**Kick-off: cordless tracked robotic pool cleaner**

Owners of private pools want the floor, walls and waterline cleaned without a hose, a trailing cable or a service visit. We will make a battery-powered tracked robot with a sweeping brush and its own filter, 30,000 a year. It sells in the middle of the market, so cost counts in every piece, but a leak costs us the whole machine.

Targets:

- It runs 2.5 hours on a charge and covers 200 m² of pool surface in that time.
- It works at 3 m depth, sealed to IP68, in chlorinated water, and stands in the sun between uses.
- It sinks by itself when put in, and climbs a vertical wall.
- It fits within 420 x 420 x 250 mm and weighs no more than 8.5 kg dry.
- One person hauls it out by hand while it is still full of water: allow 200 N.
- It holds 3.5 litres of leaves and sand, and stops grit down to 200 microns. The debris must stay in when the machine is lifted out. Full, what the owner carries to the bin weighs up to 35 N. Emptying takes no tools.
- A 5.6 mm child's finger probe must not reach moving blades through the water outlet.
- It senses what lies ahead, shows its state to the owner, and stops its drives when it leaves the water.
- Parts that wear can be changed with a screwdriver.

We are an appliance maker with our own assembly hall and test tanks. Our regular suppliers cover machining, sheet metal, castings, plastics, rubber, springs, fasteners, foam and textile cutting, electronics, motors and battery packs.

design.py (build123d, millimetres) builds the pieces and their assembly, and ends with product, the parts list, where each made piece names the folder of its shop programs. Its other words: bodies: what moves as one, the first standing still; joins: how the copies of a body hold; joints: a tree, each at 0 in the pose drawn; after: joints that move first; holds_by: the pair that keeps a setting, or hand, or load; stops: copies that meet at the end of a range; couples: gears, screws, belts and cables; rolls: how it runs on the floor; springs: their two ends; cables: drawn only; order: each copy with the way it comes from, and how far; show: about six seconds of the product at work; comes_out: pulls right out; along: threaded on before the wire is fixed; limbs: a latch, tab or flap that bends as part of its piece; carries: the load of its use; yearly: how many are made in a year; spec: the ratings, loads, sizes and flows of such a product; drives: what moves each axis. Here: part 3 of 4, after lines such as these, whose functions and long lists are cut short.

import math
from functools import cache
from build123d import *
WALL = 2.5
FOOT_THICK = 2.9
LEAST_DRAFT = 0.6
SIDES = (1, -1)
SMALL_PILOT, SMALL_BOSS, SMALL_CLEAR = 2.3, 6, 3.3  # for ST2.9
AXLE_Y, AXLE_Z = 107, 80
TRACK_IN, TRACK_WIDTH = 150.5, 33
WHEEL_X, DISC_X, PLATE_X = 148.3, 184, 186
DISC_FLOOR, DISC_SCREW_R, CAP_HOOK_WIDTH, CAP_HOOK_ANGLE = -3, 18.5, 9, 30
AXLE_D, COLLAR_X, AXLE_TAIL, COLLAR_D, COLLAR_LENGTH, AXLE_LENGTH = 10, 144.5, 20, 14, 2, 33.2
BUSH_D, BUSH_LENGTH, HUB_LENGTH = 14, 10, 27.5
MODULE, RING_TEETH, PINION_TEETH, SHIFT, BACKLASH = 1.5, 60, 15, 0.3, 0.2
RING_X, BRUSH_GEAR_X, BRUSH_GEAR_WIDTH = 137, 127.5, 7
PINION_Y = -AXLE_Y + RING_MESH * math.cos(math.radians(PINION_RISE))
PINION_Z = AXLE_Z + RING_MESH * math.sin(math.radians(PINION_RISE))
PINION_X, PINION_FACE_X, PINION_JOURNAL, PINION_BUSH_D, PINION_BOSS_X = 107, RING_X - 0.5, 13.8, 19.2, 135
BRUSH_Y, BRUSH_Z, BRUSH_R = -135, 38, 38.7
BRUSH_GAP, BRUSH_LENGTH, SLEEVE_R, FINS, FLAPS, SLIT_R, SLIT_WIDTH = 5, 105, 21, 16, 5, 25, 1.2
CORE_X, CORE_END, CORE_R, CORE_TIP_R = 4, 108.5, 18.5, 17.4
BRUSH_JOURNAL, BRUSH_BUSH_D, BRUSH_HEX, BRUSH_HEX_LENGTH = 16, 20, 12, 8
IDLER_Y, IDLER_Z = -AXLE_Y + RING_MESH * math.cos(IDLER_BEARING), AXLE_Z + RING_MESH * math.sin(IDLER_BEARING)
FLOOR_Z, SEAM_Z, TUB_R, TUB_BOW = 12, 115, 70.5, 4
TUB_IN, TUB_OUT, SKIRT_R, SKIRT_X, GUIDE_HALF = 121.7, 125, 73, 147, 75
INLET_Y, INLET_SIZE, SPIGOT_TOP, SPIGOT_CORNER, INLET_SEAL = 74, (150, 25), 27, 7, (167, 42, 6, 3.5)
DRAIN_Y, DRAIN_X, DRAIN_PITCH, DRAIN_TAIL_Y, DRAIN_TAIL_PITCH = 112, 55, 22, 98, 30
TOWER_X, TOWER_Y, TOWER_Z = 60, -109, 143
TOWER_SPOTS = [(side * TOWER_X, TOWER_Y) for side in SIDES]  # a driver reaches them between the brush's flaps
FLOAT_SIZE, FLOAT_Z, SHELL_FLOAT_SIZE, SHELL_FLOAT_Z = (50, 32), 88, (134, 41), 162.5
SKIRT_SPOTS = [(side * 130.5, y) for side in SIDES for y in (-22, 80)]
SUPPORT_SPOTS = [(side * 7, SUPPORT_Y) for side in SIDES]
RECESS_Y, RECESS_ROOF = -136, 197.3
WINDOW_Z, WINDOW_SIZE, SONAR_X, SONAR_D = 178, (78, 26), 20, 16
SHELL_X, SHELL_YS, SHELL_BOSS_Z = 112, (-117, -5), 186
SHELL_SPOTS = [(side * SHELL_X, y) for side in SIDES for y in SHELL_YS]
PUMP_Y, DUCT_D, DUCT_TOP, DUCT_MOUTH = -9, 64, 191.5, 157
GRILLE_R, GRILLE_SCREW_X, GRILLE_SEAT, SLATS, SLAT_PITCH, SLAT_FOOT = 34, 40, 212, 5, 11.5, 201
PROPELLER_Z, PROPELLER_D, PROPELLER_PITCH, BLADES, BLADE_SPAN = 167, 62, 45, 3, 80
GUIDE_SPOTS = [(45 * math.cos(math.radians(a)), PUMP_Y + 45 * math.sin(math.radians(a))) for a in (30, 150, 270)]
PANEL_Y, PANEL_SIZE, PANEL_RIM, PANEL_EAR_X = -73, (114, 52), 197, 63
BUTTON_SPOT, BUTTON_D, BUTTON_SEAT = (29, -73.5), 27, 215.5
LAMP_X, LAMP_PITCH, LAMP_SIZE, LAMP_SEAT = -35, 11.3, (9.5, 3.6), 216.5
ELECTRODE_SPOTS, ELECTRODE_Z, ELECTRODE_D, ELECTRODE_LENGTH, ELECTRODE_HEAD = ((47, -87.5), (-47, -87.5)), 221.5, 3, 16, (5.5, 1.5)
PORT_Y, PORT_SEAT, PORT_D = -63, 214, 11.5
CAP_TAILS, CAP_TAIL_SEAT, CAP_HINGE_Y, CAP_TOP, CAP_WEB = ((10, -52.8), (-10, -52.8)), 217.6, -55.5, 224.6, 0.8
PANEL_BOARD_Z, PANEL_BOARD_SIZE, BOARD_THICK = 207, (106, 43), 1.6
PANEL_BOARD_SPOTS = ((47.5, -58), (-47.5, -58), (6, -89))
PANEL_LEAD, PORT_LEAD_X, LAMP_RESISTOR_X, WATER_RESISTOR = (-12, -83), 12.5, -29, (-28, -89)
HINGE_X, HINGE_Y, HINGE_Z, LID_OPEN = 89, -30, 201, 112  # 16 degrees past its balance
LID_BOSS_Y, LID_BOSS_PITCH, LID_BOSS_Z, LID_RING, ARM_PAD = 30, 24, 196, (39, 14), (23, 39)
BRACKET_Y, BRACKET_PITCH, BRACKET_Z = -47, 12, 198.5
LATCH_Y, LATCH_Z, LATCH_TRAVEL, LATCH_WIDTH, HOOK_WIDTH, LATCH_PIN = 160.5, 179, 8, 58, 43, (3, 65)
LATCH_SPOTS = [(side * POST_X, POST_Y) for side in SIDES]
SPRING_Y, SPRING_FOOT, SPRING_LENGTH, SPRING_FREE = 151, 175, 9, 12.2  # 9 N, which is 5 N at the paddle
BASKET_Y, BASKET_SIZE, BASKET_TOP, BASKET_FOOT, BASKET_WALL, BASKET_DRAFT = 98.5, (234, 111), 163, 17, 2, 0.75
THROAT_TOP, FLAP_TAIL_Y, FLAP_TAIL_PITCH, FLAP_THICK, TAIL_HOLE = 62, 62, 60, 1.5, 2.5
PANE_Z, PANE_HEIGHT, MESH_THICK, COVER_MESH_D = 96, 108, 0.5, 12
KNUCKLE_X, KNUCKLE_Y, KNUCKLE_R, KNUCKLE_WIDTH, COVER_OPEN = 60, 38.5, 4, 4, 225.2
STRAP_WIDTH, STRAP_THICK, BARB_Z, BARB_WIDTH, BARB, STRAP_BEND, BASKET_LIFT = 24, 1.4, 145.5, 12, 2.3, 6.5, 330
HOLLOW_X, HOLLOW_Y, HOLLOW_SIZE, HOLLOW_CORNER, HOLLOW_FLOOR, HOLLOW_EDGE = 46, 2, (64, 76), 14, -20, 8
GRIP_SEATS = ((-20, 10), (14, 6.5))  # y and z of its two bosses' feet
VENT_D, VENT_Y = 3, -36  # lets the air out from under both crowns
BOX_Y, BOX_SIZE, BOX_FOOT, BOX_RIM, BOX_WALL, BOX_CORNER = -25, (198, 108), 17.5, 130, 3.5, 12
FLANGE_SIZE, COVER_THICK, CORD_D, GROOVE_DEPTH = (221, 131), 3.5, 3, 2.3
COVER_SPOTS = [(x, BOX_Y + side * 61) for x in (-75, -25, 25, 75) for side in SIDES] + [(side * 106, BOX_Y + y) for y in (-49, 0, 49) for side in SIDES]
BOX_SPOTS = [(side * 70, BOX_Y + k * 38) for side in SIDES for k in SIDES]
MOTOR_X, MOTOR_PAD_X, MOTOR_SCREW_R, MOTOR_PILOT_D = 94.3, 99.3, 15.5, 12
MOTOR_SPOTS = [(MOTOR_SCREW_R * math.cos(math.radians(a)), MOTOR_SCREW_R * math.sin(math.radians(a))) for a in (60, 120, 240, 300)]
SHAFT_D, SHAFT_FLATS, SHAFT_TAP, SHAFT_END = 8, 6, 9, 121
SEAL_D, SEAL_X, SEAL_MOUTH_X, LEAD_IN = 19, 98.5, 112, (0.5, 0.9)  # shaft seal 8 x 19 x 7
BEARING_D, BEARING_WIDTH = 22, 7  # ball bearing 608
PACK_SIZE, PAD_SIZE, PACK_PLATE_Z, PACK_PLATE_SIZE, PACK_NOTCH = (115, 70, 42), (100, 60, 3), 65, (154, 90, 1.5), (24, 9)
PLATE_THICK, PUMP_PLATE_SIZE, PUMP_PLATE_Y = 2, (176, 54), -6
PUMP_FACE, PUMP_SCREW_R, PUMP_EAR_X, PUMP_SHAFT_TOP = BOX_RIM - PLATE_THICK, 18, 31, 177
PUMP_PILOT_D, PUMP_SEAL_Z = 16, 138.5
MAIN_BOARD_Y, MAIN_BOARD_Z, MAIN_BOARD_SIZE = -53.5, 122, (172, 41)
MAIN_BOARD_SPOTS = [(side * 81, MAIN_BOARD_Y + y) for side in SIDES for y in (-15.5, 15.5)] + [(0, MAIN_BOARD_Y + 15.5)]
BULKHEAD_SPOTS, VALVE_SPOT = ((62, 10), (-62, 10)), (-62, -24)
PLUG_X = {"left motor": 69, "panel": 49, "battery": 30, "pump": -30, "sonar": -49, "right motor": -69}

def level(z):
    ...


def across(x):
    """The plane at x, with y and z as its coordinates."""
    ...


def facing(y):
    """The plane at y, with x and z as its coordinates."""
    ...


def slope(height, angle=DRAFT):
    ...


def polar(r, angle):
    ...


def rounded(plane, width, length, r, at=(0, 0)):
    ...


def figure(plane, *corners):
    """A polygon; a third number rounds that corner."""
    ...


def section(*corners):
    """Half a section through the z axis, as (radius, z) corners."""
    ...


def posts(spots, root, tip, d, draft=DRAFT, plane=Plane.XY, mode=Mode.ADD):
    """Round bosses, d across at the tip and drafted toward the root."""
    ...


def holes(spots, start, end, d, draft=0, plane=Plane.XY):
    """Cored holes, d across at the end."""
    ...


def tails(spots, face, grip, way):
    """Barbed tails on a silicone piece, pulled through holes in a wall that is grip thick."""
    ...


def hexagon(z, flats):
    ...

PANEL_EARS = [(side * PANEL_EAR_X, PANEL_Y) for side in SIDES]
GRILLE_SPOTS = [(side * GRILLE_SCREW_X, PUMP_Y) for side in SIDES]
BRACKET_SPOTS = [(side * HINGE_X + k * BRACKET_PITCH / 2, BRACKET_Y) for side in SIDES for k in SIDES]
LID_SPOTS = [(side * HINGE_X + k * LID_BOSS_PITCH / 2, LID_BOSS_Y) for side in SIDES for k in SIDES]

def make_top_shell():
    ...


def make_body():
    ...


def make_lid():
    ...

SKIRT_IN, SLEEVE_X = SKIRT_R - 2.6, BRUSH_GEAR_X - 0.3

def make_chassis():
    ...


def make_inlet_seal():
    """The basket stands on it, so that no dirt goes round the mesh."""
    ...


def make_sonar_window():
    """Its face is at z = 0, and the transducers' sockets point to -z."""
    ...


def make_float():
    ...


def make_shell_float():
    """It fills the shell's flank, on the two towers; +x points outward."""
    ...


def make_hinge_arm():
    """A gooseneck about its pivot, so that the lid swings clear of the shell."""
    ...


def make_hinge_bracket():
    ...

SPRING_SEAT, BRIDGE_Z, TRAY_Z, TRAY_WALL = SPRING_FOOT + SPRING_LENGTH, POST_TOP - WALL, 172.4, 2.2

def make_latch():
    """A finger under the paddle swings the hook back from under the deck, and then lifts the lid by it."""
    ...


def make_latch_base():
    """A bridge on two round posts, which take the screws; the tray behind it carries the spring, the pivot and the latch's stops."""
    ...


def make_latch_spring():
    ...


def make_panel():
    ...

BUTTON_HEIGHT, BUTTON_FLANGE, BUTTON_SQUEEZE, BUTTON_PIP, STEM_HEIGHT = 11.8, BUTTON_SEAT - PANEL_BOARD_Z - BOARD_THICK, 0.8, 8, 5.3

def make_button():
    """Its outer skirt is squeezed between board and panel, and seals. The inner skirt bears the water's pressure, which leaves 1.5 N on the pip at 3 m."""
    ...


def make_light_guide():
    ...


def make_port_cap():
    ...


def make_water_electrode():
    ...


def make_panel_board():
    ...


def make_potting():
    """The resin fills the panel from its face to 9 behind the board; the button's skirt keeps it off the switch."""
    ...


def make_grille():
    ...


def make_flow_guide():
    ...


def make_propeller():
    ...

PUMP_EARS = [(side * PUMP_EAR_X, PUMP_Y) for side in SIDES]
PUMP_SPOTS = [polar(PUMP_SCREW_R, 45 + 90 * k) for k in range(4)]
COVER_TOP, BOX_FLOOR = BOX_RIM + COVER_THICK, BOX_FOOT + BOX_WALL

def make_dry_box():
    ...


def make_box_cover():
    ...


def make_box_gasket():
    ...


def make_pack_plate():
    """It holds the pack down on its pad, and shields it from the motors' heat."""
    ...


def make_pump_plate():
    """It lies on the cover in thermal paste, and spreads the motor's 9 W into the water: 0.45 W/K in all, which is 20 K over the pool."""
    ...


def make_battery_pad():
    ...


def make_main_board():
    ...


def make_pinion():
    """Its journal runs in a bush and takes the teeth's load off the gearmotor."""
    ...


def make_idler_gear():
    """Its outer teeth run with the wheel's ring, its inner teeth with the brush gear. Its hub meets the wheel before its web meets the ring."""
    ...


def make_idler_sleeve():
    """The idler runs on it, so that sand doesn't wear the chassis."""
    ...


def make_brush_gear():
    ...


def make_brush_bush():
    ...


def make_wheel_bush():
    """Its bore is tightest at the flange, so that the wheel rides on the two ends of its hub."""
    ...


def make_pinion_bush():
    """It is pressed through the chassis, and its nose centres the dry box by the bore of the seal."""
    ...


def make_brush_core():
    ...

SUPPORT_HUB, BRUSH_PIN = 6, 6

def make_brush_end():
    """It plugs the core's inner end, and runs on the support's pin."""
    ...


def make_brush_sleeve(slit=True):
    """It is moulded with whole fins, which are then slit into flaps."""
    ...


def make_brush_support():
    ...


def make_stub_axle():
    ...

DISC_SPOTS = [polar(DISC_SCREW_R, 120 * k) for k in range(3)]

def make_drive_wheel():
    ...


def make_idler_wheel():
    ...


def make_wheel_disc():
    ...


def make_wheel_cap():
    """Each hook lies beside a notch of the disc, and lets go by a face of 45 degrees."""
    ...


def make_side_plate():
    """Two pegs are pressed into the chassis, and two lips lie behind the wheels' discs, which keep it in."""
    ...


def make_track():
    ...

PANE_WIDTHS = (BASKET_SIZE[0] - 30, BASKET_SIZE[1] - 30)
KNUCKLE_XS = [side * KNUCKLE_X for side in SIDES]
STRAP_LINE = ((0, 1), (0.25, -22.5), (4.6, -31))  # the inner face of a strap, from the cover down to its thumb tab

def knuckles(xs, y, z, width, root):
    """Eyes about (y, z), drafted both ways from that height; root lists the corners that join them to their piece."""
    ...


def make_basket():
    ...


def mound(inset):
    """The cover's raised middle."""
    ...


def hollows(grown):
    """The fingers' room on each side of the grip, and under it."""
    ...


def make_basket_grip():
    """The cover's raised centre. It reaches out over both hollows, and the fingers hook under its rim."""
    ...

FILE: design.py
@cache
def make_basket_cover():
    """It hangs on two hinges and two straps, and its lip and skirt hold the basket's rim between them. The lid's ribs bear on its shoulders."""
    (width, length), t = BASKET_SIZE, BASKET_WALL
    play, skirt_thick, pivot = 0.25, 1.6, KNUCKLE_Y - BASKET_Y
    front, back = -length / 2, length / 2 + play
    with BuildPart() as top:
        add(mound(0))
        add(hollows(0), mode=Mode.SUBTRACT)
        fillet(top.edges(Select.LAST).filter_by(lambda edge: edge.bounding_box().min.Z > t), t + 0.5)
        split(bisect_by=level(t / 2))
    with BuildPart() as cover:
        extrude(rounded(level(-3), width + 2 * (play + skirt_thick), length + 2 * (play + skirt_thick), 14 + play + skirt_thick), amount=3 + t)
        extrude(rounded(Plane.XY, width + 2 * play, length + 2 * play, 14 + play), amount=-3, mode=Mode.SUBTRACT)
        extrude(figure(Plane.YZ, (front, 0), (front + 16, 0), (front + 16, -3), (back + 2, -3), (back + 2, t), (front, t)), amount=width, both=True, mode=Mode.INTERSECT)
        extrude(rounded(Plane.XY, width - 2 * t - 2 * play, length - 2 * t - 2 * play, 11.8), amount=-3)
        extrude(rounded(Plane.XY, width - 2 * t - 3.5, length - 2 * t - 3.5, 10.3), amount=-3, mode=Mode.SUBTRACT)
        with BuildPart():
            add(hollows(t))
            split(bisect_by=level(t / 2), keep=Keep.BOTTOM)
        add(top.part)
        with BuildPart(mode=Mode.SUBTRACT):
            add(mound(t))
            add(hollows(t), mode=Mode.SUBTRACT)
            for y, z in GRIP_SEATS:  # sockets for the grip's bosses
                posts([(0, y)], 20, z - t, SMALL_BOSS + 0.3 + 2 * t, 3, mode=Mode.SUBTRACT)
            split(bisect_by=level(-1))
        add(hollows(0), mode=Mode.SUBTRACT)
        for y, z in GRIP_SEATS:
            holes([(0, y)], 20, z, SMALL_BOSS + 0.3, 3)
            holes([(0, y)], z, z - t, SMALL_CLEAR)
        holes([(0, VENT_Y)], 20, t, VENT_D)
        holes([(side * HOLLOW_X, HOLLOW_Y) for side in SIDES], HOLLOW_FLOOR, HOLLOW_FLOOR - t, VENT_D)  # the hollows drain through these
        add(knuckles(KNUCKLE_XS, pivot, 0, KNUCKLE_WIDTH, ((pivot, 0), (front + 3, 0), (front + 3, 1.8), (front, KNUCKLE_R), (pivot, KNUCKLE_R))))
        holes([(pivot, 0)], -KNUCKLE_X - 10, KNUCKLE_X + 10, 4.3, plane=Plane.YZ)
        for x in KNUCKLE_XS:
            extrude(rounded(Plane.XY, STRAP_WIDTH + 4, 4, 0, (x, back + 1)), amount=-3, mode=Mode.SUBTRACT)
            strap = figure(across(x), *[(back + u, z) for u, z in STRAP_LINE], *[(back + u + STRAP_THICK, z) for u, z in STRAP_LINE[::-1]])
            extrude(strap, amount=STRAP_WIDTH / 2, both=True)
            extrude(rounded(facing(back), BARB_WIDTH + 1, 7, 0, (x, BARB_Z - BASKET_TOP + 3.3)), amount=-3, mode=Mode.SUBTRACT)
    return cover.part


def mesh_pane(width):
    with BuildPart() as pane:
        extrude(rounded(Plane.XY, width, PANE_HEIGHT, 4), amount=MESH_THICK)
    return pane.part


@cache
def make_long_mesh():
    return mesh_pane(PANE_WIDTHS[0])


@cache
def make_end_mesh():
    return mesh_pane(PANE_WIDTHS[1])


@cache
def make_cover_mesh():
    """It lies under a drain of the basket's cover, and keeps the dirt in."""
    with BuildPart() as patch:
        posts([(0, 0)], 0, MESH_THICK, COVER_MESH_D, 0)
    return patch.part


INLET_FLAP_SIZE, DRAIN_FLAP_SIZE, FLAP_MARGIN = (156, 35), (90, 30), 5


def flap(size, pitch, face, grip, way):
    """The row of tails lies on the x axis, and the free edge toward +y."""
    with BuildPart() as part:
        extrude(rounded(Plane.XY, *size, 4, (0, size[1] / 2 - FLAP_MARGIN)), amount=FLAP_THICK)
        tails([(k * pitch, 0) for k in (-1, 0, 1)], face, grip, way)
    return part.part


@cache
def make_inlet_flap():
    return flap(INLET_FLAP_SIZE, FLAP_TAIL_PITCH, 0, BASKET_WALL, -1)


@cache
def make_drain_flap():
    return flap(DRAIN_FLAP_SIZE, DRAIN_TAIL_PITCH, FLAP_THICK, WALL, 1)


# ---------------------------------------------------------------- bought parts, to their catalogue sizes


def turned(*corners):
    with BuildPart() as part:
        revolve(section(*corners), Axis.Z)
    return part.part


def ring(bore, d, length):
    return turned((bore / 2, 0), (d / 2, 0), (d / 2, length), (bore / 2, length))


@cache
def pan_screw(d, length, head_d, head, point):
    with BuildPart() as screw:
        revolve(section((0, head), (0.33 * head_d, head), (head_d / 2, 0.55 * head), (head_d / 2, 0), (d / 2, 0), (d / 2, point - length),
                (max(d / 2 - point, 0.1 * d), -length), (0, -length)), Axis.Z)
        with Locations((0, 0, head)):
            Box(0.55 * head_d, 0.2 * d, head, mode=Mode.SUBTRACT)
            Box(0.2 * d, 0.55 * head_d, head, mode=Mode.SUBTRACT)
    return screw.part


def tapping_screw(d, length):
    return pan_screw(d, length, 1.89 * d, 0.83 * d, 0.8 * d)


def machine_screw(d, length):
    return pan_screw(d, length, *{3: (5.6, 2.4), 5: (9.5, 3.7)}[d], 0.12 * d)


def dowel(d, length):  # knurl and grooves are left off
    return turned((0, 0), (0.4 * d, 0), (d / 2, d / 10), (d / 2, length - d / 10), (0.4 * d, length), (0, length))


def thin_nut(d, flats, height):
    with BuildPart() as nut:
        extrude(hexagon(0, flats), amount=height)
        holes([(0, 0)], 0, height, d)
    return nut.part


def lip_seal(d):
    return turned((SHAFT_D / 2 - 0.2, 5.5), (SHAFT_D / 2 + 1, 2), (SHAFT_D / 2 - 0.1, 0.6), (SHAFT_D / 2 + 0.5, 0), (d / 2, 0), (d / 2, 7), (d / 2 - 1.5, 7),
            (d / 2 - 1.5, 2), (SHAFT_D / 2 + 2.6, 2), (SHAFT_D / 2 + 1.8, 6.4), (SHAFT_D / 2 + 0.4, 6.4))


BULKHEAD_TOP, BULKHEAD_TAIL, PLUG_LENGTH, VALVE_TAIL = 11, 13, 26, 11


def make_bulkhead_socket():
    with BuildPart() as socket:
        revolve(section((0, -BULKHEAD_TAIL), (6, -BULKHEAD_TAIL), (6, 1), (7.5, 1), (7.5, BULKHEAD_TOP), (6, BULKHEAD_TOP), (6, 3.5), (0, 3.5)), Axis.Z)
        extrude(hexagon(0, 17), amount=3)
    return socket.part


def make_cable_plug():
    return turned((0, -6.5), (6, -6.5), (6, 0), (7.5, 0), (7.5, 9), (6, 9), (6, 18), (4, PLUG_LENGTH), (0, PLUG_LENGTH))


def make_relief_valve():
    with BuildPart() as valve:
        revolve(section((0, -VALVE_TAIL), (4, -VALVE_TAIL), (4, 4), (5, 4), (5, 15, 1.5), (0, 15)), Axis.Z)
        extrude(hexagon(0, 12), amount=3)
    return valve.part


def make_gearmotor():
    """37 mm gearbox, motor and Hall board, with the face at z = 0."""
    with BuildPart() as motor:
        boss = MOTOR_PILOT_D / 2
        revolve(section((4.05, 3), (boss - 0.4, 3), (boss, 2.6), (boss, 0), (18.5, 0), (18.5, -24), (17.9, -24), (17.9, -72), (15, -72), (15, -78), (0, -78), (0, -10), (4.05, -10)), Axis.Z)
        holes([polar(MOTOR_SCREW_R, 60 * k) for k in range(6)], 0, -6, 3)
    return motor.part


def motor_shaft(start, shoulder, end):
    """8 mm, with two flats from its shoulder on, and tapped M3."""
    with BuildPart() as shaft:
        posts([(0, 0)], start, end, SHAFT_D - 0.02, 0)
        chamfer(shaft.edges().group_by(Axis.Z)[-1], 0.5)
        with Locations(*[(side * (SHAFT_FLATS / 2 + 1), 0, (shoulder + end) / 2) for side in SIDES]):
            Box(2, SHAFT_D, end - shoulder, mode=Mode.SUBTRACT)
        holes([(0, 0)], end, end - SHAFT_TAP, 3)
    return shaft.part


def make_gearmotor_shaft():
    return motor_shaft(-10, PINION_X - 0.5 - MOTOR_X, SHAFT_END - MOTOR_X)


def make_pump_motor():
    with BuildPart() as motor:
        revolve(section((4.05, 1.5), (PUMP_PILOT_D / 2, 1.5), (PUMP_PILOT_D / 2, 0), (21, 0), (21, -48, 2), (0, -48), (0, -40), (4.05, -40)), Axis.Z)
        holes(PUMP_SPOTS, 0, -6, 3)
    return motor.part


def make_pump_shaft():
    return motor_shaft(-40, PROPELLER_Z - 0.5 - PUMP_FACE, PUMP_SHAFT_TOP - PUMP_FACE)


def make_battery():
    with BuildPart() as pack:
        Box(*PACK_SIZE, align=(Align.CENTER, Align.CENTER, Align.MIN))
        fillet(pack.edges().filter_by(Axis.X), 5)
    return pack.part


def make_jack():
    return turned((2.8, 2), (5, 2), (5, 0), (4, 0), (4, -8), (3.25, -8), (3.25, -13), (0, -13), (0, -1), (1, -1), (1, -8), (2.8, -8))


def make_transducer():
    return turned((0, 0), (SONAR_D / 2, 0), (SONAR_D / 2, -11, 1), (0, -11))


# ---------------------------------------------------------------- places


def outboard(x, y, z, phase=0):
    """The left and the right place on an axis across the robot; phase turns the top forward."""
    return [Plane((side * x, y, z), x_dir=(0, 0, 1), z_dir=(side, 0, 0)).location * Rot(Z=side * phase) for side in SIDES]


def on_axles(x):
    """Front left, front right, rear left, rear right."""
    return outboard(x, -AXLE_Y, AXLE_Z) + outboard(x, AXLE_Y, AXLE_Z)


def upright(spots, z):
    return [Pos(x, y, z) for x, y in spots]


def inverted(spots, z):
    return [Pos(x, y, z) * Rot(X=180) for x, y in spots]


def meshing(driver, teeth, phase, follower):
    """The phase at which a 15-tooth gear lies in mesh with its driver."""
    bearing = math.degrees(math.atan2(driver[0] - follower[0], follower[1] - driver[1]))
    pitch = 360 / PINION_TEETH
    return (bearing + 180 - (180 - teeth * (bearing - phase)) / PINION_TEETH + pitch / 2) % pitch - pitch / 2


def on_basket_wall(size, u, v):
    """On the drafted inner face that lies toward (u, v)."""
    reach = size / 2 - BASKET_WALL - slope(BASKET_TOP + BASKET_WALL - PANE_Z, BASKET_DRAFT)
    return Plane((u * reach, BASKET_Y + v * reach, PANE_Z), x_dir=(v, -u, 0), z_dir=(-u, -v, slope(1, BASKET_DRAFT))).location


PINION_PHASE = meshing((-AXLE_Y, AXLE_Z), RING_TEETH, 0, (PINION_Y, PINION_Z))
IDLER_PHASE = meshing((-AXLE_Y, AXLE_Z), RING_TEETH, 0, (IDLER_Y, IDLER_Z))

BRUSH_PHASES = [meshing((IDLER_Y, IDLER_Z), PINION_TEETH, IDLER_PHASE, (BRUSH_Y, BRUSH_Z)) + 360 * k / PINION_TEETH for k in range(PINION_TEETH)]
BRUSH_PHASE = min(BRUSH_PHASES, key=lambda phase: abs(phase * FINS / 360 % 1 - 0.5))
HINGE_SPOTS = [(side * HINGE_X, HINGE_Y) for side in SIDES]
WASHER_X, WASHER_THICK = COLLAR_X + AXLE_LENGTH, 1.2
SKIRT_SEAT = AXLE_Z + SKIRT_IN + slope(SKIRT_SPOTS[1][0] - TUB_OUT - 3, LEAST_DRAFT)


def on_pinions(x):
    return outboard(x, PINION_Y, PINION_Z, PINION_PHASE)


def on_brushes(x):
    return outboard(x, BRUSH_Y, BRUSH_Z, BRUSH_PHASE)


# Screws by what they hold, in the order of their numbers
CASE_SCREWS = {
    "grille": upright(GRILLE_SPOTS, GRILLE_SEAT + 2),
    "shell": inverted(SHELL_SPOTS, SHELL_BOSS_Z - WALL),
    "panel": inverted(PANEL_EARS, PANEL_RIM),
    "brackets": inverted(BRACKET_SPOTS, BRACKET_Z - 3),
    "body": inverted(TOWER_SPOTS, TOWER_Z - WALL) + inverted(SKIRT_SPOTS, SKIRT_SEAT),
    "box": inverted(BOX_SPOTS, BOX_FOOT - WALL),
    "support": inverted(SUPPORT_SPOTS, FLOOR_Z - FOOT_THICK + slope(SUPPORT_SPOTS[0][0] - 2, LEAST_DRAFT)),
    "cover": upright(COVER_SPOTS, COVER_TOP),
    "pack": upright(BOX_SPOTS, PACK_PLATE_Z + PACK_PLATE_SIZE[2]),
    "guide": upright(GUIDE_SPOTS, DUCT_MOUTH + WALL),
    "pump": inverted(PUMP_EARS, PUMP_FACE),
    "brushes": on_brushes(CORE_END - BRUSH_HEX_LENGTH + WALL),
}
SMALL_SCREWS = {
    "discs": [place * Pos(spot) for place in on_axles(DISC_X + DISC_FLOOR + 2) for spot in DISC_SPOTS],
    "lid": inverted(LID_SPOTS, LID_BOSS_Z - FOOT_THICK + slope(LID_BOSS_PITCH / 2 - 2, LEAST_DRAFT)),
    "latch": inverted(LATCH_SPOTS, BRIDGE_Z),
    "panel board": inverted(PANEL_BOARD_SPOTS, PANEL_BOARD_Z),
    "main board": inverted(MAIN_BOARD_SPOTS, MAIN_BOARD_Z - BOARD_THICK),
    "grip": [Pos(0, BASKET_Y + y, BASKET_TOP + z - BASKET_WALL) * Rot(X=180) for y, z in GRIP_SEATS],
}
SEALING_SCREWS = {hand: [place * Pos(spot) for spot in MOTOR_SPOTS] for hand, place in zip(("left", "right"), outboard(MOTOR_PAD_X, PINION_Y, PINION_Z))}
MOTOR_SCREWS = upright([(x, PUMP_Y + y) for x, y in PUMP_SPOTS], PUMP_FACE + PLATE_THICK)
SHAFT_SCREWS = on_pinions(SHAFT_END + 3) + [Pos(0, PUMP_Y, PUMP_SHAFT_TOP + WALL)]
HINGE_PINS = outboard(HINGE_X - 6, HINGE_Y, HINGE_Z) + outboard(KNUCKLE_X - 6, KNUCKLE_Y, BASKET_TOP)

if __name__ == "__main__":
    assembly = Compound(children=[
        Location() * make_chassis(),  # Chassis-1
        Location() * make_body(),  # Body-1
        Location() * make_top_shell(),  # Top shell-1
        Location() * make_grille(),  # Grille-1
        facing(RECESS_Y).location * Pos(0, WINDOW_Z) * make_sonar_window(),  # Sonar window-1
        *[facing(RECESS_Y + 2).location * Pos(side * SONAR_X, WINDOW_Z) * make_transducer() for side in SIDES],  # Sonar transducer
        *[place * make_float() for place in upright(TOWER_SPOTS, FLOAT_Z)],  # Float
        *[Pos(side * SHELL_X, sum(SHELL_YS) / 2, SHELL_FLOAT_Z) * Rot(Z=90 - 90 * side) * make_shell_float() for side in SIDES],  # Shell float
        *[Pos(side * DRAIN_X, DRAIN_TAIL_Y, FLOOR_Z - FLAP_THICK) * make_drain_flap() for side in SIDES],  # Drain flap
        Pos(0, INLET_Y, FLOOR_Z + WALL) * make_inlet_seal(),  # Inlet seal-1
        Location() * make_lid(),  # Lid-1
        *[place * make_hinge_arm() for place in upright(HINGE_SPOTS, HINGE_Z)],  # Hinge arm
        *[place * make_hinge_bracket() for place in upright(HINGE_SPOTS, HINGE_Z)],  # Hinge bracket
        *[place * dowel(4, 12) for place in HINGE_PINS],  # Hinge pin
        Location() * make_latch(),  # Latch-1
        Location() * make_latch_base(),  # Latch base-1
        Pos(-LATCH_PIN[1] / 2, LATCH_Y, LATCH_Z) * Rot(Y=90) * dowel(*LATCH_PIN),  # Latch pin-1
        Pos(0, SPRING_Y, SPRING_FOOT) * make_latch_spring(),  # Latch spring-1
        Location() * make_panel(),  # Panel-1
        Pos(*BUTTON_SPOT, PANEL_BOARD_Z + BOARD_THICK) * make_button(),  # Button-1
        Pos(LAMP_X, PANEL_Y, LAMP_SEAT) * make_light_guide(),  # Light guide-1
        Location() * make_port_cap(),  # Port cap-1
        *[place * make_water_electrode() for place in upright(ELECTRODE_SPOTS, ELECTRODE_Z)],  # Water electrode
        Pos(0, PANEL_Y, PANEL_BOARD_Z) * make_panel_board(),  # Panel board-1
        Pos(0, PORT_Y, PORT_SEAT) * make_jack(),  # Charge socket-1
        Pos(0, PORT_Y, PORT_SEAT - 6) * thin_nut(8, 13, 4),  # Socket nut-1
        Location() * make_potting(),  # Potting-1
        Location() * make_dry_box(),  # Dry box-1
        Location() * make_box_cover(),  # Box cover-1
        Pos(0, BOX_Y, BOX_RIM - GROOVE_DEPTH / 2) * make_box_gasket(),  # Box gasket-1
        *[place * make_bulkhead_socket() for place in upright(BULKHEAD_SPOTS, COVER_TOP)],  # Bulkhead socket
        *[place * make_cable_plug() for place in upright(BULKHEAD_SPOTS, COVER_TOP + BULKHEAD_TOP)],  # Cable plug
        *[place * thin_nut(12, 18, 6) for place in upright(BULKHEAD_SPOTS, PUMP_FACE - 6)],  # Bulkhead nut
        Pos(*VALVE_SPOT, COVER_TOP) * make_relief_valve(),  # Relief valve-1
        Pos(*VALVE_SPOT, PUMP_FACE - 4) * thin_nut(8, 13, 4),  # Valve nut-1
        Pos(0, BOX_Y, BOX_FLOOR) * make_battery(),  # Battery pack-1
        Pos(0, BOX_Y, PACK_PLATE_Z - PAD_SIZE[2]) * make_battery_pad(),  # Battery pad-1
        Pos(0, BOX_Y, PACK_PLATE_Z) * make_pack_plate(),  # Pack plate-1
        Pos(0, MAIN_BOARD_Y, MAIN_BOARD_Z) * Rot(X=180) * make_main_board(),  # Main board-1
        *[place * make_gearmotor() for place in outboard(MOTOR_X, PINION_Y, PINION_Z)],  # Gearmotor
        *[place * make_gearmotor_shaft() for place in on_pinions(MOTOR_X)],  # Gearmotor shaft
        Pos(0, PUMP_Y, BOX_RIM) * ring(SHAFT_D, 12.5, BEARING_WIDTH),  # Bearing inner ring-1
        Pos(0, PUMP_Y, BOX_RIM) * ring(13.1, BEARING_D, BEARING_WIDTH),  # Bearing outer ring-1
        *[place * lip_seal(SEAL_D) for place in on_pinions(SEAL_X) + [Pos(0, PUMP_Y, PUMP_SEAL_Z)]],  # Shaft seal
        Pos(0, PUMP_PLATE_Y, PUMP_FACE) * make_pump_plate(),  # Pump plate-1
        Pos(0, PUMP_Y, PUMP_FACE) * make_pump_motor(),  # Pump motor-1
        Pos(0, PUMP_Y, PUMP_FACE) * make_pump_shaft(),  # Pump motor shaft-1
        Pos(0, PUMP_Y, PROPELLER_Z) * make_propeller(),  # Propeller-1
        Pos(0, PUMP_Y, DUCT_MOUTH) * make_flow_guide(),  # Flow guide-1
        *[place * make_pinion() for place in on_pinions(PINION_X)],  # Pinion
        *[place * Rot(X=180) * make_pinion_bush() for place in outboard(PINION_BOSS_X, PINION_Y, PINION_Z)],  # Pinion bush
        *[place * make_idler_sleeve() for place in outboard(SLEEVE_X, IDLER_Y, IDLER_Z)],  # Idler sleeve
        *[place * make_idler_gear() for place in outboard(BRUSH_GEAR_X, IDLER_Y, IDLER_Z, IDLER_PHASE)],  # Idler gear
        *[place * make_brush_gear() for place in on_brushes(BRUSH_GEAR_X)],  # Brush gear
        *[place * Rot(X=180) * make_brush_bush() for place in outboard(TUB_OUT, BRUSH_Y, BRUSH_Z)],  # Brush bush
        *[place * make_brush_core() for place in on_brushes(CORE_X)],  # Brush core
        *[place * make_brush_end() for place in on_brushes(CORE_X)],  # Brush end
        *[place * make_brush_sleeve() for place in on_brushes(BRUSH_GAP / 2)],  # Brush sleeve
        Location() * make_brush_support(),  # Brush support-1
        Pos(-15, BRUSH_Y, BRUSH_Z) * Rot(Y=90) * dowel(BRUSH_PIN, 30),  # Brush pin-1
        *[place * make_stub_axle() for place in on_axles(COLLAR_X)],  # Stub axle
        *[place * make_wheel_bush() for place in on_axles(WHEEL_X) + [end * Rot(X=180) for end in on_axles(WHEEL_X + HUB_LENGTH)]],  # Wheel bush
        *[place * make_drive_wheel() for place in on_axles(WHEEL_X)[:2]],  # Drive wheel
        *[place * make_idler_wheel() for place in on_axles(WHEEL_X)[2:]],  # Idler wheel
        *[place * ring(5.3, 15, WASHER_THICK) for place in on_axles(WASHER_X)],  # Wheel washer
        *[place * machine_screw(5, 10) for place in on_axles(WASHER_X + WASHER_THICK)],  # Wheel screw, thread lock
        *[place * make_wheel_disc() for place in on_axles(DISC_X)],  # Wheel disc
        *[place * make_wheel_cap() for place in on_axles(DISC_X)],  # Wheel cap
        *[place * make_side_plate() for place in outboard(PLATE_X, 0, AXLE_Z)],  # Side plate
        *[place * make_track() for place in outboard(TRACK_IN, 0, AXLE_Z)],  # Track
        Location() * make_basket(),  # Basket-1
        Pos(0, BASKET_Y, BASKET_TOP) * make_basket_cover(),  # Basket cover-1
        Pos(0, BASKET_Y, BASKET_TOP) * make_basket_grip(),  # Basket grip-1
        *[on_basket_wall(BASKET_SIZE[1], 0, side) * make_long_mesh() for side in SIDES],  # Long mesh
        *[on_basket_wall(BASKET_SIZE[0], side, 0) * make_end_mesh() for side in SIDES],  # End mesh
        *[Pos(side * HOLLOW_X, BASKET_Y + HOLLOW_Y, BASKET_TOP + HOLLOW_FLOOR - BASKET_WALL - MESH_THICK) * make_cover_mesh() for side in SIDES],  # Cover mesh
        Pos(0, FLAP_TAIL_Y, THROAT_TOP) * make_inlet_flap(),  # Inlet flap-1
        *[place * tapping_screw(3.5, 13) for places in CASE_SCREWS.values() for place in places],  # Case screw
        *[place * tapping_screw(2.9, 9.5) for places in SMALL_SCREWS.values() for place in places],  # Small screw
        *[place * machine_screw(3, 10) for places in SEALING_SCREWS.values() for place in places],  # Sealing screw, nylon patch
        *[place * machine_screw(3, 6) for place in MOTOR_SCREWS],  # Motor screw, thread lock
        *[place * machine_screw(3, 10) for place in SHAFT_SCREWS],  # Shaft screw, thread lock
    ])


# ---------------------------------------------------------------- product

BLUE, BLACK, GREY, ORANGE, WHITE = "#6f94c4 plastic", "#1c1c1e plastic", "#303032 plastic", "#e8893a plastic", "#e9e9e6 plastic"
UP, DOWN, LEFT, RIGHT, AHEAD, BEHIND = [0, 0, 1], [0, 0, -1], [1, 0, 0], [-1, 0, 0], [0, -1, 0], [0, 1, 0]
HANDS = (("left", 1, LEFT), ("right", 2, RIGHT))
MOTOR_SCREW, SHAFT_SCREW, WHEEL_SCREW = (f"{use} screw, thread lock" for use in ("Motor", "Shaft", "Wheel"))
SEALING_SCREW = "Sealing screw, nylon patch"  # it passes through PC-ABS, which a liquid lock would crack
GEARMOTOR = "geared DC motor 37 mm, 24 V 15 W, 4500 rpm, 50:1, with 8 mm stainless shaft with two flats, Hall encoder and suppression capacitors"
PUMP_MOTOR = "sensorless brushless motor 42 mm, 24 V 32 W, 3000 rpm, 0.1 N m, with 8 mm stainless shaft"


def made(name, material, finish, **more):
    return {name: {"folder": name.lower().replace(" ", "_"), "material": material, "finish": finish, **more}}


def thread(d, pitch, start, end, male=False):
    return {"male": male, "d": d, "pitch": pitch, "from": list(start), "to": list(end)}


def copies(name, *numbers):
    return [f"{name}-{n}" for n in numbers]


def screws(name, table, what):
    first = 1 + sum(len(table[key]) for key in list(table)[: list(table).index(what)])
    return copies(name, *range(first, first + len(table[what])))


def case_screws(what):
    return screws("Case screw", CASE_SCREWS, what)


def small_screws(what):
    return screws("Small screw", SMALL_SCREWS, what)


def put(what, way=None, travel=30, **more):
    return {"put": [what] if isinstance(what, str) else what, **({"from": way, "travel": travel} if way else {}), **more}


def hinge(name, at, axis=LEFT, on="frame", **more):
    return {"name": name, "type": "hinge", "on": on, "moves": name, "at": list(at), "axis": axis, **more}


def wheel_copies(wheel_name, n):
    return [wheel_name, f"Wheel bush-{n}", f"Wheel bush-{n + 4}", f"Wheel disc-{n}", f"Wheel cap-{n}", *small_screws("discs")[3 * n - 3 : 3 * n]]


def lead(d, finish, *points):
    return {"d": d, "finish": finish, "through": [["frame", list(at), list(way)] for at, way in points]}


def plug(name):
    """Where a lead leaves its plug on the main board's rear edge."""
    return (PLUG_X[name], MAIN_BOARD_Y + MAIN_BOARD_SIZE[1] / 2, MAIN_BOARD_Z - BOARD_THICK - 3), AHEAD


def into_plug(x, y):
    """A bow down into the plug on the box's cover."""
    bow, top = 17, COVER_TOP + BULKHEAD_TOP + PLUG_LENGTH
    return ((x, y - bow, top + bow), BEHIND), ((x, y, top), DOWN)


def under_socket(x, y):
    """The socket's flying leads, on their way to the main board."""
    return ((x, y, COVER_TOP - BULKHEAD_TAIL), DOWN), ((x, y - 13, COVER_TOP - BULKHEAD_TAIL - 13), AHEAD)


product = {
    "name": "Cordless tracked robotic pool cleaner",
    "yearly": 30000,
    "pieces": {
        **made("Chassis", "ABS", BLACK),
        **made("Body", "ASA", BLUE),
        **made("Top shell", "ASA", BLUE),
        **made("Grille", "ASA", BLUE),
        **made("Sonar window", "PC", BLACK),
        **made("Float", "foam", WHITE),
        **made("Shell float", "foam", WHITE),
        **made("Drain flap", "silicone", "black rubber"),
        **made("Inlet seal", "foam", "black rubber"),
        **made("Lid", "PC", "clear"),
        **made("Hinge arm", "PA6-GF30", BLACK),
        **made("Hinge bracket", "acetal (POM)", BLACK),
        **made("Latch", "acetal (POM)", ORANGE),
        **made("Latch base", "acetal (POM)", ORANGE),
        **made("Latch spring", "stainless steel 304", "stainless steel"),
        **made("Panel", "PC", "#45464a plastic"),
        **made("Button", "silicone", "#f5a02e plastic"),
        **made("Light guide", "PC", "#f4f4f4 plastic"),
        **made("Port cap", "silicone", "#38383b plastic"),
        **made("Water electrode", "stainless steel 316", "stainless steel"),
        **made("Panel board", "FR4", "green"),
        **made("Dry box", "PC-ABS", GREY),
        **made("Box cover", "PC-ABS", GREY),
        **made("Box gasket", "silicone", "#b5482f plastic"),
        **made("Battery pad", "foam", "black rubber"),
        **made("Main board", "FR4", "green"),
        **made("Pack plate", "galvanised steel DX51D", "zinc steel"),
        **made("Pump plate", "aluminium 5052-H32", "aluminium"),
        **made("Propeller", "PP-GF30", BLACK),
        **made("Flow guide", "ABS", BLACK),
        **made("Pinion", "acetal (POM)", WHITE),
        **made("Pinion bush", "HDPE", WHITE),
        **made("Idler sleeve", "stainless steel 316", "stainless steel"),
        **made("Idler gear", "acetal (POM)", WHITE),
        **made("Brush gear", "acetal (POM)", WHITE),
        **made("Brush bush", "acetal (POM)", BLACK),
        **made("Brush core", "ABS", BLACK),
        **made("Brush end", "acetal (POM)", BLACK),
        **made("Brush sleeve", "rubber EPDM", "black rubber"),
        **made("Brush support", "acetal (POM)", BLACK),
        **made("Stub axle", "stainless steel 316", "stainless steel"),
        **made("Wheel bush", "acetal (POM)", WHITE),
        **made("Drive wheel", "acetal (POM)", BLACK),
        **made("Idler wheel", "acetal (POM)", BLACK),
        **made("Wheel disc", "ASA", GREY),
        **made("Wheel cap", "ASA", GREY),
        **made("Side plate", "ASA", GREY),
        **made("Track", "rubber EPDM", "#333335 plastic"),
        **made("Basket", "PP", WHITE),
        **made("Basket cover", "PP", WHITE),
        **made("Basket grip", "PP", WHITE),
        **made("Long mesh", "fabric", WHITE),
        **made("End mesh", "fabric", WHITE),
        **made("Cover mesh", "fabric", WHITE),
        **made("Inlet flap", "silicone", WHITE),
        "Gearmotor": {"bought": GEARMOTOR, "finish": "zinc steel", "material": "steel", "grams": 290,
            "threads": [thread(3, 0.5, (*polar(MOTOR_SCREW_R, 60 * k), 0), (*polar(MOTOR_SCREW_R, 60 * k), -6)) for k in range(6)]},
        "Gearmotor shaft": {"bought": GEARMOTOR, "finish": "stainless steel", "material": "stainless steel 316", "grams": 13,
            "threads": [thread(3, 0.5, (0, 0, SHAFT_END - MOTOR_X), (0, 0, SHAFT_END - MOTOR_X - SHAFT_TAP))]},
        "Pump motor": {"bought": PUMP_MOTOR, "finish": "blackened steel", "material": "steel", "grams": 380, "threads": [thread(3, 0.5, (x, y, 0), (x, y, -6)) for x, y in PUMP_SPOTS]},
        "Pump motor shaft": {"bought": PUMP_MOTOR, "finish": "stainless steel", "material": "stainless steel 316", "grams": 34,
            "threads": [thread(3, 0.5, (0, 0, PUMP_SHAFT_TOP - PUMP_FACE), (0, 0, PUMP_SHAFT_TOP - PUMP_FACE - SHAFT_TAP))]},
        "Battery pack": {"bought": "lithium-ion battery pack 6S2P, 22.2 V 7 Ah, with protection board and thermistor", "finish": "#2f66b0 plastic",
            "material": "lithium-ion cells", "grams": 650},
        "Sonar transducer": {"bought": "sealed ultrasonic transducer 16 mm, 200 kHz", "finish": "black plastic", "material": "potted ceramic", "grams": 6},
        "Charge socket": {"bought": "sealed DC jack 5.5 x 2.1, IP68, M8 x 1 barrel with O-ring and closed back, 5 A", "finish": "nickel", "material": "brass", "grams": 4,
            "threads": [thread(8, 1, (0, 0, 0), (0, 0, -8), True)]},
        "Socket nut": {"bought": "ISO4035 M8x1", "material": "stainless steel 316"},
        "Potting": {"bought": "clear polyurethane potting resin", "finish": "clear", "material": "resin", "grams": 85},
        "Bulkhead socket": {"bought": "sealed bulkhead socket M12, 2 + 6 poles, 5 A, IP68, with O-ring and flying leads", "finish": "black plastic", "material": "PA6-GF30", "grams": 6,
                            "threads": [thread(12, 1.5, (0, 0, 0), (0, 0, -BULKHEAD_TAIL), True), thread(12, 1, (0, 0, BULKHEAD_TOP), (0, 0, 3.5))]},
        "Cable plug": {"bought": "keyed plug M12 with screw collar, 2 + 6 poles, 5 A, IP68, moulded onto its cable", "finish": "black plastic", "material": "PA6-GF30", "grams": 7,
                       "threads": [thread(12, 1, (0, 0, 0), (0, 0, -6.5), True)]},
        "Bulkhead nut": {"bought": "ISO4035 M12x1.5", "material": "stainless steel 316"},
        "Relief valve": {"bought": "pressure relief valve 0.5 bar with leak-test port and sealing ring, M8 x 1", "finish": "brass", "material": "brass", "grams": 12,
            "threads": [thread(8, 1, (0, 0, 0), (0, 0, -VALVE_TAIL), True)]},
        "Valve nut": {"bought": "ISO4035 M8x1", "material": "brass", "finish": "brass"},
        "Bearing inner ring": {"bought": "BEARING 608"},
        "Bearing outer ring": {"bought": "BEARING 608"},
        "Shaft seal": {"bought": "twin-lip shaft seal 8 x 19 x 7, NBR with stainless spring", "finish": "black rubber", "material": "rubber NBR", "grams": 3},
        "Hinge pin": {"bought": "knurled hinge pin 4 x 12, A4", "finish": "stainless steel", "material": "stainless steel 316", "grams": 1.2},
        "Latch pin": {"bought": "knurled hinge pin 3 x 65, A4", "finish": "stainless steel", "material": "stainless steel 316", "grams": 3.6},
        "Brush pin": {"bought": "centre-grooved pin ISO 8742 6 x 30, A4", "finish": "stainless steel", "material": "stainless steel 316", "grams": 6.7},
        "Wheel washer": {"bought": "large washer ISO 7093 M5, A4", "finish": "stainless steel", "material": "stainless steel 316", "grams": 1.5},
        WHEEL_SCREW: {"bought": "ISO7045 M5x10", "material": "stainless steel 316"},
        "Case screw": {"bought": "TAPPING 3.5x13", "material": "stainless steel 316"},
        "Small screw": {"bought": "TAPPING 2.9x9.5", "material": "stainless steel 316"},
        SEALING_SCREW: {"bought": "sealing pan head screw M3 x 10, A4, with an O-ring under its head and a nylon locking patch", "finish": "stainless steel", "material": "stainless steel 316", "grams": 0.9,
            "threads": [thread(3, 0.5, (0, 0, 0), (0, 0, -10), True)]},
        MOTOR_SCREW: {"bought": "ISO7045 M3x6", "material": "stainless steel 316"},
        SHAFT_SCREW: {"bought": "ISO7045 M3x10", "material": "stainless steel 316"},
    },
    "bodies": {
        "frame": ["Chassis-1"],
        **{f"{hand} track": wheel_copies(f"Drive wheel-{n}", n) for hand, n, _ in HANDS},
        **{f"{hand} rear wheel": wheel_copies(f"Idler wheel-{n}", n + 2) for hand, n, _ in HANDS},
        **{f"{hand} pinion": [f"{name}-{n}" for name in ("Pinion", SHAFT_SCREW, "Gearmotor shaft")] for hand, n, _ in HANDS},
        **{f"{hand} idler": [f"Idler gear-{n}"] for hand, n, _ in HANDS},
        **{f"{hand} brush": [f"{name}-{n}" for name in ("Brush core", "Brush end", "Brush sleeve", "Brush gear")] + [case_screws("brushes")[n - 1]] for hand, n, _ in HANDS},
        "propeller": ["Propeller-1", f"{SHAFT_SCREW}-3", "Pump motor shaft-1", "Bearing inner ring-1"],
        "lid": ["Lid-1", "Hinge arm-1", "Hinge arm-2", "Latch base-1", "Latch pin-1", "Latch spring-1", *small_screws("lid"), *small_screws("latch")],
        "latch": ["Latch-1"],
        "basket": ["Basket-1", "Long mesh-1", "Long mesh-2", "End mesh-1", "End mesh-2", "Inlet flap-1", "Hinge pin-3", "Hinge pin-4"],
        "basket cover": ["Basket cover-1", "Cover mesh-1", "Cover mesh-2", "Basket grip-1", *small_screws("grip")],
    },
    "joins": [
        ["Sonar window-1", "Body-1", "glue"],
        ["Light guide-1", "Panel-1", "glue"],
        ["Potting-1", "Panel-1", "glue"],
        ["Battery pad-1", "Battery pack-1", "glue"],
        ["Port cap-1", "Panel-1", "snap"],
        ["Latch pin-1", "Latch base-1", "press"],
        ["Brush pin-1", "Brush support-1", "press"],
        ["Shaft seal-3", "Box cover-1", "press"],
        ["Bearing outer ring-1", "Box cover-1", "press"],
        ["Bearing inner ring-1", "Pump motor shaft-1", "glue"],  # retaining compound
        ["Inlet seal-1", "Chassis-1", "glue"],
        ["Inlet flap-1", "Basket-1", "snap"],
        *[join for n in (1, 2) for join in (
            [f"Sonar transducer-{n}", "Sonar window-1", "glue"],
            [f"Water electrode-{n}", "Panel-1", "glue"],
            [f"Water electrode-{n}", "Panel board-1", "solder"],
            [f"Float-{n}", "Chassis-1", "press"],
            [f"Shell float-{n}", "Body-1", "press"],
            [f"Drain flap-{n}", "Chassis-1", "snap"],
            [f"Hinge pin-{n}", f"Hinge bracket-{n}", "press"],
            [f"Hinge pin-{n + 2}", "Basket-1", "press"],
            [f"Shaft seal-{n}", "Dry box-1", "press"],
            [f"Idler sleeve-{n}", "Chassis-1", "glue"],
            [f"Side plate-{n}", "Chassis-1", "press"],
            # Bushes and brush ends have flanges, and are shut in by their neighbours
            [f"Brush bush-{n}", "Chassis-1", "press"],
            [f"Pinion bush-{n}", "Chassis-1", "press"],
            [f"Brush end-{n}", f"Brush core-{n}", "press"],
            [f"Brush sleeve-{n}", f"Brush core-{n}", "press"],  # stretched on, and turned by four ribs
            *[[bush_copy, f"Drive wheel-{n}", "press"] for bush_copy in copies("Wheel bush", n, n + 4)],
            *[[bush_copy, f"Idler wheel-{n}", "press"] for bush_copy in copies("Wheel bush", n + 2, n + 6)],
            [f"Long mesh-{n}", "Basket-1", "weld"],  # woven polypropylene, 180 micron
            [f"End mesh-{n}", "Basket-1", "weld"],
            [f"Cover mesh-{n}", "Basket cover-1", "weld"],
        )],
        *[join for n in (1, 2, 3, 4) for join in ([f"Stub axle-{n}", "Chassis-1", "press"], [f"Wheel cap-{n}", f"Wheel disc-{n}", "snap"])],
    ],
    "joints": [
        *[joint for hand, _, (side, _, _) in HANDS for joint in (
            hinge(f"{hand} track", (side * (TRACK_IN + TRACK_WIDTH / 2), -AXLE_Y, AXLE_Z)),
            hinge(f"{hand} rear wheel", (side * (TRACK_IN + TRACK_WIDTH / 2), AXLE_Y, AXLE_Z)),
            hinge(f"{hand} pinion", (side * SHAFT_END, PINION_Y, PINION_Z)),
            hinge(f"{hand} idler", (side * RING_X, IDLER_Y, IDLER_Z)),
            hinge(f"{hand} brush", (side * CORE_END, BRUSH_Y, BRUSH_Z)),
        )],
        hinge("propeller", (0, PUMP_Y, PROPELLER_Z), DOWN),
        hinge("lid", (0, HINGE_Y, HINGE_Z), range=[0, LID_OPEN], after={"latch": LATCH_TRAVEL}, holds_by="hand"),
        hinge("latch", (0, LATCH_Y, LATCH_Z), on="lid", range=[0, LATCH_TRAVEL]),
        {"name": "basket", "type": "slide", "on": "frame", "moves": "basket", "at": [0, BASKET_Y, BASKET_FOOT], "axis": UP, "range": [0, BASKET_LIFT],
            "after": {"latch": LATCH_TRAVEL, "lid": LID_OPEN}, "comes_out": True, "holds_by": "hand"},
        hinge("basket cover", (0, KNUCKLE_Y, BASKET_TOP), on="basket", range=[0, COVER_OPEN], holds_by="hand",
              after={"lid": LID_OPEN, "basket": BASKET_LIFT, "left strap": STRAP_BEND, "right strap": STRAP_BEND}),
    ],
    "stops": [
        {"joint": "lid", "at": 0, "between": ["Lid-1", "Body-1"]},
        {"joint": "lid", "at": LID_OPEN, "between": ["Hinge arm-1", "Top shell-1"]},
        {"joint": "latch", "at": 0, "between": ["Latch-1", "Latch base-1"]},
        {"joint": "latch", "at": LATCH_TRAVEL, "between": ["Latch-1", "Latch base-1"]},
        {"joint": "basket", "at": 0, "between": ["Basket-1", "Chassis-1"]},
        {"joint": "basket cover", "at": 0, "between": ["Basket cover-1", "Basket-1"]},
        {"joint": "basket cover", "at": COVER_OPEN, "between": ["Basket grip-1", "Basket-1"]},
    ],
    "couples": [couple for hand, n, _ in HANDS for couple in (
        {"follows": f"{hand} pinion", "drive": f"{hand} track", "ratio": -RING_TEETH / PINION_TEETH, "between": [f"Pinion-{n}", f"Drive wheel-{n}"]},
        {"follows": f"{hand} idler", "drive": f"{hand} track", "ratio": -RING_TEETH / PINION_TEETH, "between": [f"Idler gear-{n}", f"Drive wheel-{n}"]},
        {"follows": f"{hand} brush", "drive": f"{hand} idler", "ratio": -1, "between": [f"Brush gear-{n}", f"Idler gear-{n}"]},
        {"follows": f"{hand} rear wheel", "drive": f"{hand} track", "between": [f"Idler wheel-{n}", f"Drive wheel-{n}"], "belt": f"Track-{n}"},
    )],
    "rolls": {"along": AHEAD, "wheels": [["left track", "Drive wheel-1"], ["right track", "Drive wheel-2"]], "driven_by": "left track"},
    "limbs": [
        {"name": "button", "of": "Button-1", "box": [[-3, -3, STEM_HEIGHT - 1], [3, 3, BUTTON_HEIGHT + 2]],
            "at": [BUTTON_SPOT[0], BUTTON_SPOT[1] + BUTTON_D / 2, BUTTON_SEAT + 4], "axis": LEFT, "range": [0, 2.3]},
        {"name": "port cap", "of": "Port cap-1", "box": [[-15, -72, PORT_SEAT], [15, CAP_HINGE_Y, 228]], "at": [0, CAP_HINGE_Y, CAP_TOP], "axis": RIGHT, "range": [0, 165]},
        *[{"name": f"{hand} strap", "of": "Basket cover-1", "box": [[x - STRAP_WIDTH / 2 - 1, BASKET_SIZE[1] / 2, -35], [x + STRAP_WIDTH / 2 + 1, BASKET_SIZE[1] / 2 + 8, 0]],
            "at": [x, BASKET_Y + BASKET_SIZE[1] / 2 + 1, BASKET_TOP], "axis": LEFT, "range": [0, STRAP_BEND]} for (hand, _, _), x in zip(HANDS, KNUCKLE_XS)],
        {"name": "inlet flap", "of": "Inlet flap-1", "box": [[-80, FLAP_MARGIN, -1], [80, INLET_FLAP_SIZE[1], 3]],
            "at": [0, FLAP_TAIL_Y + FLAP_MARGIN, THROAT_TOP + FLAP_THICK], "axis": LEFT, "range": [0, 70]},
    ],
    "springs": [{"copy": "Latch spring-1", "from": ["lid", [0, SPRING_Y, SPRING_FOOT]], "to": ["latch", [0, SPRING_Y, SPRING_SEAT]]}],
    "drives": [
        *[{"joint": f"{hand} track", "by": [f"Gearmotor-{n}", f"Gearmotor shaft-{n}"], "rated": 4.3, "peak": 6, "speed": 135} for hand, n, _ in HANDS],
        {"joint": "propeller", "by": ["Pump motor-1", "Pump motor shaft-1"], "rated": 0.1, "peak": 0.15, "speed": 18000},
    ],
    "carries": [{"on": ["Basket-1"], "newtons": 35}],

    # Rails: the pack gives 22.2 V (25.2 V full, 2.8 A mean at most, 6 A peak) through the main board's 7.5 A fuse and its power switch, which the button turns on
    # and the controller holds; switched off, the board draws under 10 microamperes. A step-down converter makes 3.3 V, 0.5 A of it.
    # Charging: the charger wakes the controller, which closes the charge switch only while the pack's thermistor reads 0 to 45 C.
    # Left and right gearmotor: a DRV8871 bridge each (limited to 1.25 A, which is the drive's peak), and their Hall encoders at the controller's inputs, by one 6-core lead each.
    # Pump motor: a DRV10983 sensorless driver (2 A, 3 A peak), by a 3-core lead. Sonar: sender and receiver at the controller's pins, by a 4-core cable.
    # Panel: button, three lamps, water electrodes and the charge socket (25.2 V, 2.5 A), by an 8-core cable. Pack: plus, minus and thermistor.
    # The cables of panel and sonar are plugged onto the box. There is no brake. The button stops the drives, under water too, and so do a stall and dry electrodes.
    "cables": [
        lead(5, "black rubber", ((*PANEL_LEAD, PANEL_BOARD_Z), DOWN), ((*PANEL_LEAD, PANEL_RIM - 6), DOWN), ((12, -106, 169), LEFT), ((58, -108, 169), LEFT), ((78, -86, 174), BEHIND),
             ((64, -45, 186), [-0.2, 1, 0]), *into_plug(*BULKHEAD_SPOTS[0])),
        lead(5, "black rubber", ((-SONAR_X - 3, RECESS_Y + 13, WINDOW_Z), BEHIND), ((-42, -105, 175), RIGHT), ((-64, -105, 173), RIGHT), ((-82, -85, 175), BEHIND),
             ((-64, -45, 186), [0.2, 1, 0]), *into_plug(*BULKHEAD_SPOTS[1])),
        *[lead(4, "grey plastic", *under_socket(*spot), plug(name)) for spot, name in zip(BULKHEAD_SPOTS, ("panel", "sonar"))],
        lead(3, "black rubber", ((SONAR_X, RECESS_Y + 13, WINDOW_Z), BEHIND), ((2, RECESS_Y + 31, WINDOW_Z), RIGHT), ((4 - SONAR_X, RECESS_Y + 13, WINDOW_Z), AHEAD)),
        # The leads of motors and pack lie in loops, so that the cover can be laid beside the box with its plugs in
        *[lead(4, "grey plastic", ((side * (MOTOR_X - 75), PINION_Y + 15, PINION_Z), [side * 0.3, 1, -0.5]), ((side * 44, -25, 73), [side, 0, 0]), ((side * 66, -25, 73), [side, 0, 0]),
               ((side * 86, -5, 75), BEHIND), ((side * 66, 15, 80), [-side, 0, 0.2]), ((side * 48, -5, 85), [0, -1, 0.2]), ((side * 66, -23, 89), [side, 0, 0.1]),
               ((side * 85, -4, 90), BEHIND), ((side * 81, 11, 103.5), [-side * 0.25, 0, 1]), ((side * 75, -4, 117), [-side * 0.25, -1, 0]), plug(f"{hand} motor"))
          for hand, _, (side, _, _) in HANDS],
        lead(4, "blue plastic", ((-21, PUMP_Y, 88), RIGHT), ((-36, PUMP_Y + 3, 102), UP), ((-31, PUMP_Y - 11, 117), AHEAD), plug("pump")),
        lead(4, "red plastic", ((0, BOX_Y + PACK_SIZE[1] / 2, 45), BEHIND), ((0, 19, 58), UP), ((-8, 15, 72), [-1, -0.4, 0.3]), ((-24, -3, 73), AHEAD), ((-4, -22, 73), LEFT),
             ((20, -10, 74), [0.7, 1, 0.1]), ((32, 8, 84), [0.3, 0.7, 1]), ((33, 11, 104), [0, -0.4, 1]), ((30, -8, 117), AHEAD), plug("battery")),
        *[lead(1.2, finish, ((side * 3.2, PORT_Y, PORT_SEAT - 11), [side, 0, 0]), ((side * PORT_LEAD_X, PORT_Y, PANEL_BOARD_Z), UP))
            for side, finish in zip(SIDES, ("red plastic", "black plastic"))],
    ],
    "order": [
        {"group": "pump", "steps": [put(["Pump motor-1", "Pump motor shaft-1"]), put("Pump plate-1", UP, 70), put(copies(MOTOR_SCREW, 1, 2, 3, 4), UP)]},
        {"group": "cover", "steps": [
            put("Box cover-1"),
            put(["Bearing inner ring-1", "Bearing outer ring-1"], DOWN),
            put("@pump", DOWN, 70),
            put(case_screws("pump"), DOWN),
            put("Shaft seal-3", UP, 50),
            put(["Bulkhead socket-1", "Bulkhead socket-2", "Relief valve-1"], UP),
            put(["Bulkhead nut-1", "Bulkhead nut-2", "Valve nut-1"], DOWN),
            put("Main board-1", DOWN, 60),
            put(small_screws("main board"), DOWN),
        ]},
        {"group": "drive box", "steps": [
            put("Dry box-1"),
            put("Battery pack-1", UP, 120),
            put("Battery pad-1", UP, 80),
            put("Pack plate-1", UP, 80),
            put(case_screws("pack"), UP, 80),
            *[step for hand, n, way in HANDS for step in (
                put([f"Gearmotor-{n}", f"Gearmotor shaft-{n}"], path=[[-way[0] * (SHAFT_END - MOTOR_X + 1), 0, 0], [0, 0, 80]]),
                put(screws(SEALING_SCREW, SEALING_SCREWS, hand), way),
                put(f"Shaft seal-{n}", way),
            )],
            put("Box gasket-1", UP),
            put("@cover", UP, 70),
            put(case_screws("cover"), UP),
            put("Propeller-1", UP),
            put(f"{SHAFT_SCREW}-3", UP),
            put("Flow guide-1", UP, 40),
            put(case_screws("guide"), UP, 50),
        ]},
        {"group": "panel", "steps": [
            put("Panel-1"),
            put(["Button-1", "Light guide-1"], DOWN),
            put(["Water electrode-1", "Water electrode-2", "Charge socket-1"], UP),
            put("Socket nut-1", DOWN),
            put("Port cap-1", UP),
            put("Panel board-1", DOWN),
            put(small_screws("panel board"), DOWN),
            put("Potting-1", in_place="poured"),
        ]},
        {"group": "latch", "steps": [put("Latch base-1"), put("Latch spring-1", UP), put("Latch-1", path=[[0, 3, 0], [0, 0, 40]]), put("Latch pin-1", LEFT, 75)]},
        {"group": "lid", "steps": [put("Lid-1"), put("@latch", path=[[0, -9.3, 0], [0, 0, -50]]), put(small_screws("latch"), DOWN)]},
        *[{"group": f"{hand} hinge", "steps": [put(f"Hinge bracket-{n}"), put(f"Hinge arm-{n}", BEHIND), put(f"Hinge pin-{n}", way)]} for hand, n, way in HANDS],
        {"group": "shell", "steps": [
            put("Top shell-1"),
            put("@panel", DOWN, 80),
            put(case_screws("panel"), DOWN),
            put("@left hinge", DOWN, 70),
            put("@right hinge", DOWN, 70),
            put(case_screws("brackets"), DOWN),
            put("@lid", UP, 70),
            put(small_screws("lid"), DOWN),
        ]},
        {"group": "sonar", "steps": [put("Sonar window-1"), put(["Sonar transducer-1", "Sonar transducer-2"], BEHIND)]},
        {"group": "top", "steps": [
            put("Body-1"),
            put("@sonar", AHEAD, 70),
            put(["Shell float-1", "Shell float-2"], UP, 70),
            put("@shell", path=[[0, 2.2, 0], [0, 0, 90]]),
            put(case_screws("shell"), DOWN, 80),
        ]},
        {"group": "basket cover", "steps": [put("Basket cover-1"), put(["Cover mesh-1", "Cover mesh-2"], DOWN), put("Basket grip-1", UP), put(small_screws("grip"), DOWN)]},
        {"group": "basket", "steps": [
            put("Basket-1"),
            put("Long mesh-1", path=[[0, -3, 0], [0, 0, 130]]),
            put("Long mesh-2", path=[[0, 3, 0], [0, 0, 130]]),
            put("End mesh-1", path=[[-3, 0, 0], [0, 0, 130]]),
            put("End mesh-2", path=[[3, 0, 0], [0, 0, 130]]),
            put("Inlet flap-1", UP, 110),
            put("@basket cover", UP, 40),
            *[put(f"Hinge pin-{n + 2}", way) for _, n, way in HANDS],
        ]},
        *[{"group": f"{hand} roller", "steps": [put(f"Brush core-{n}"), put(f"Brush sleeve-{n}", way, 115), put(f"Brush end-{n}", [-way[0], 0, 0])]} for hand, n, way in HANDS],
        {"group": "brush", "steps": [put("Brush support-1"), put("Brush pin-1", LEFT, 40), put("@left roller", LEFT), put("@right roller", RIGHT)]},
        *[{"group": f"{hand} {kind.lower()}", "steps": [put(f"{kind}-{n}"), put(f"Wheel bush-{n + later}", [-way[0], 0, 0]), put(f"Wheel bush-{n + later + 4}", way)]}
            for hand, n, way in HANDS for kind, later in (("Drive wheel", 0), ("Idler wheel", 2))],
        put("Chassis-1"),
        put(["Drain flap-1", "Drain flap-2"], DOWN),
        put("Inlet seal-1", UP, 150),
        *[put([f"Stub axle-{n}", f"Stub axle-{n + 2}", f"Brush bush-{n}", f"Idler sleeve-{n}"], way, 45) for _, n, way in HANDS],
        put("@drive box", UP, 150),
        *[put(f"Pinion bush-{n}", way, 45) for _, n, way in HANDS],  # they line the box up before its screws go in
        put(case_screws("box"), DOWN),
        put(["Float-1", "Float-2"], UP, 75),
        put("@basket", UP, 150),
        put(["Cable plug-1", "Cable plug-2"], UP),  # they hang on the top's cables, which have slack for it
        put("@top", UP, 90),
        put(case_screws("body"), DOWN, 160),
        put("Grille-1", UP, 40),
        put(case_screws("grille"), UP),
        put("@brush", DOWN, 80),
        put(case_screws("support"), DOWN),
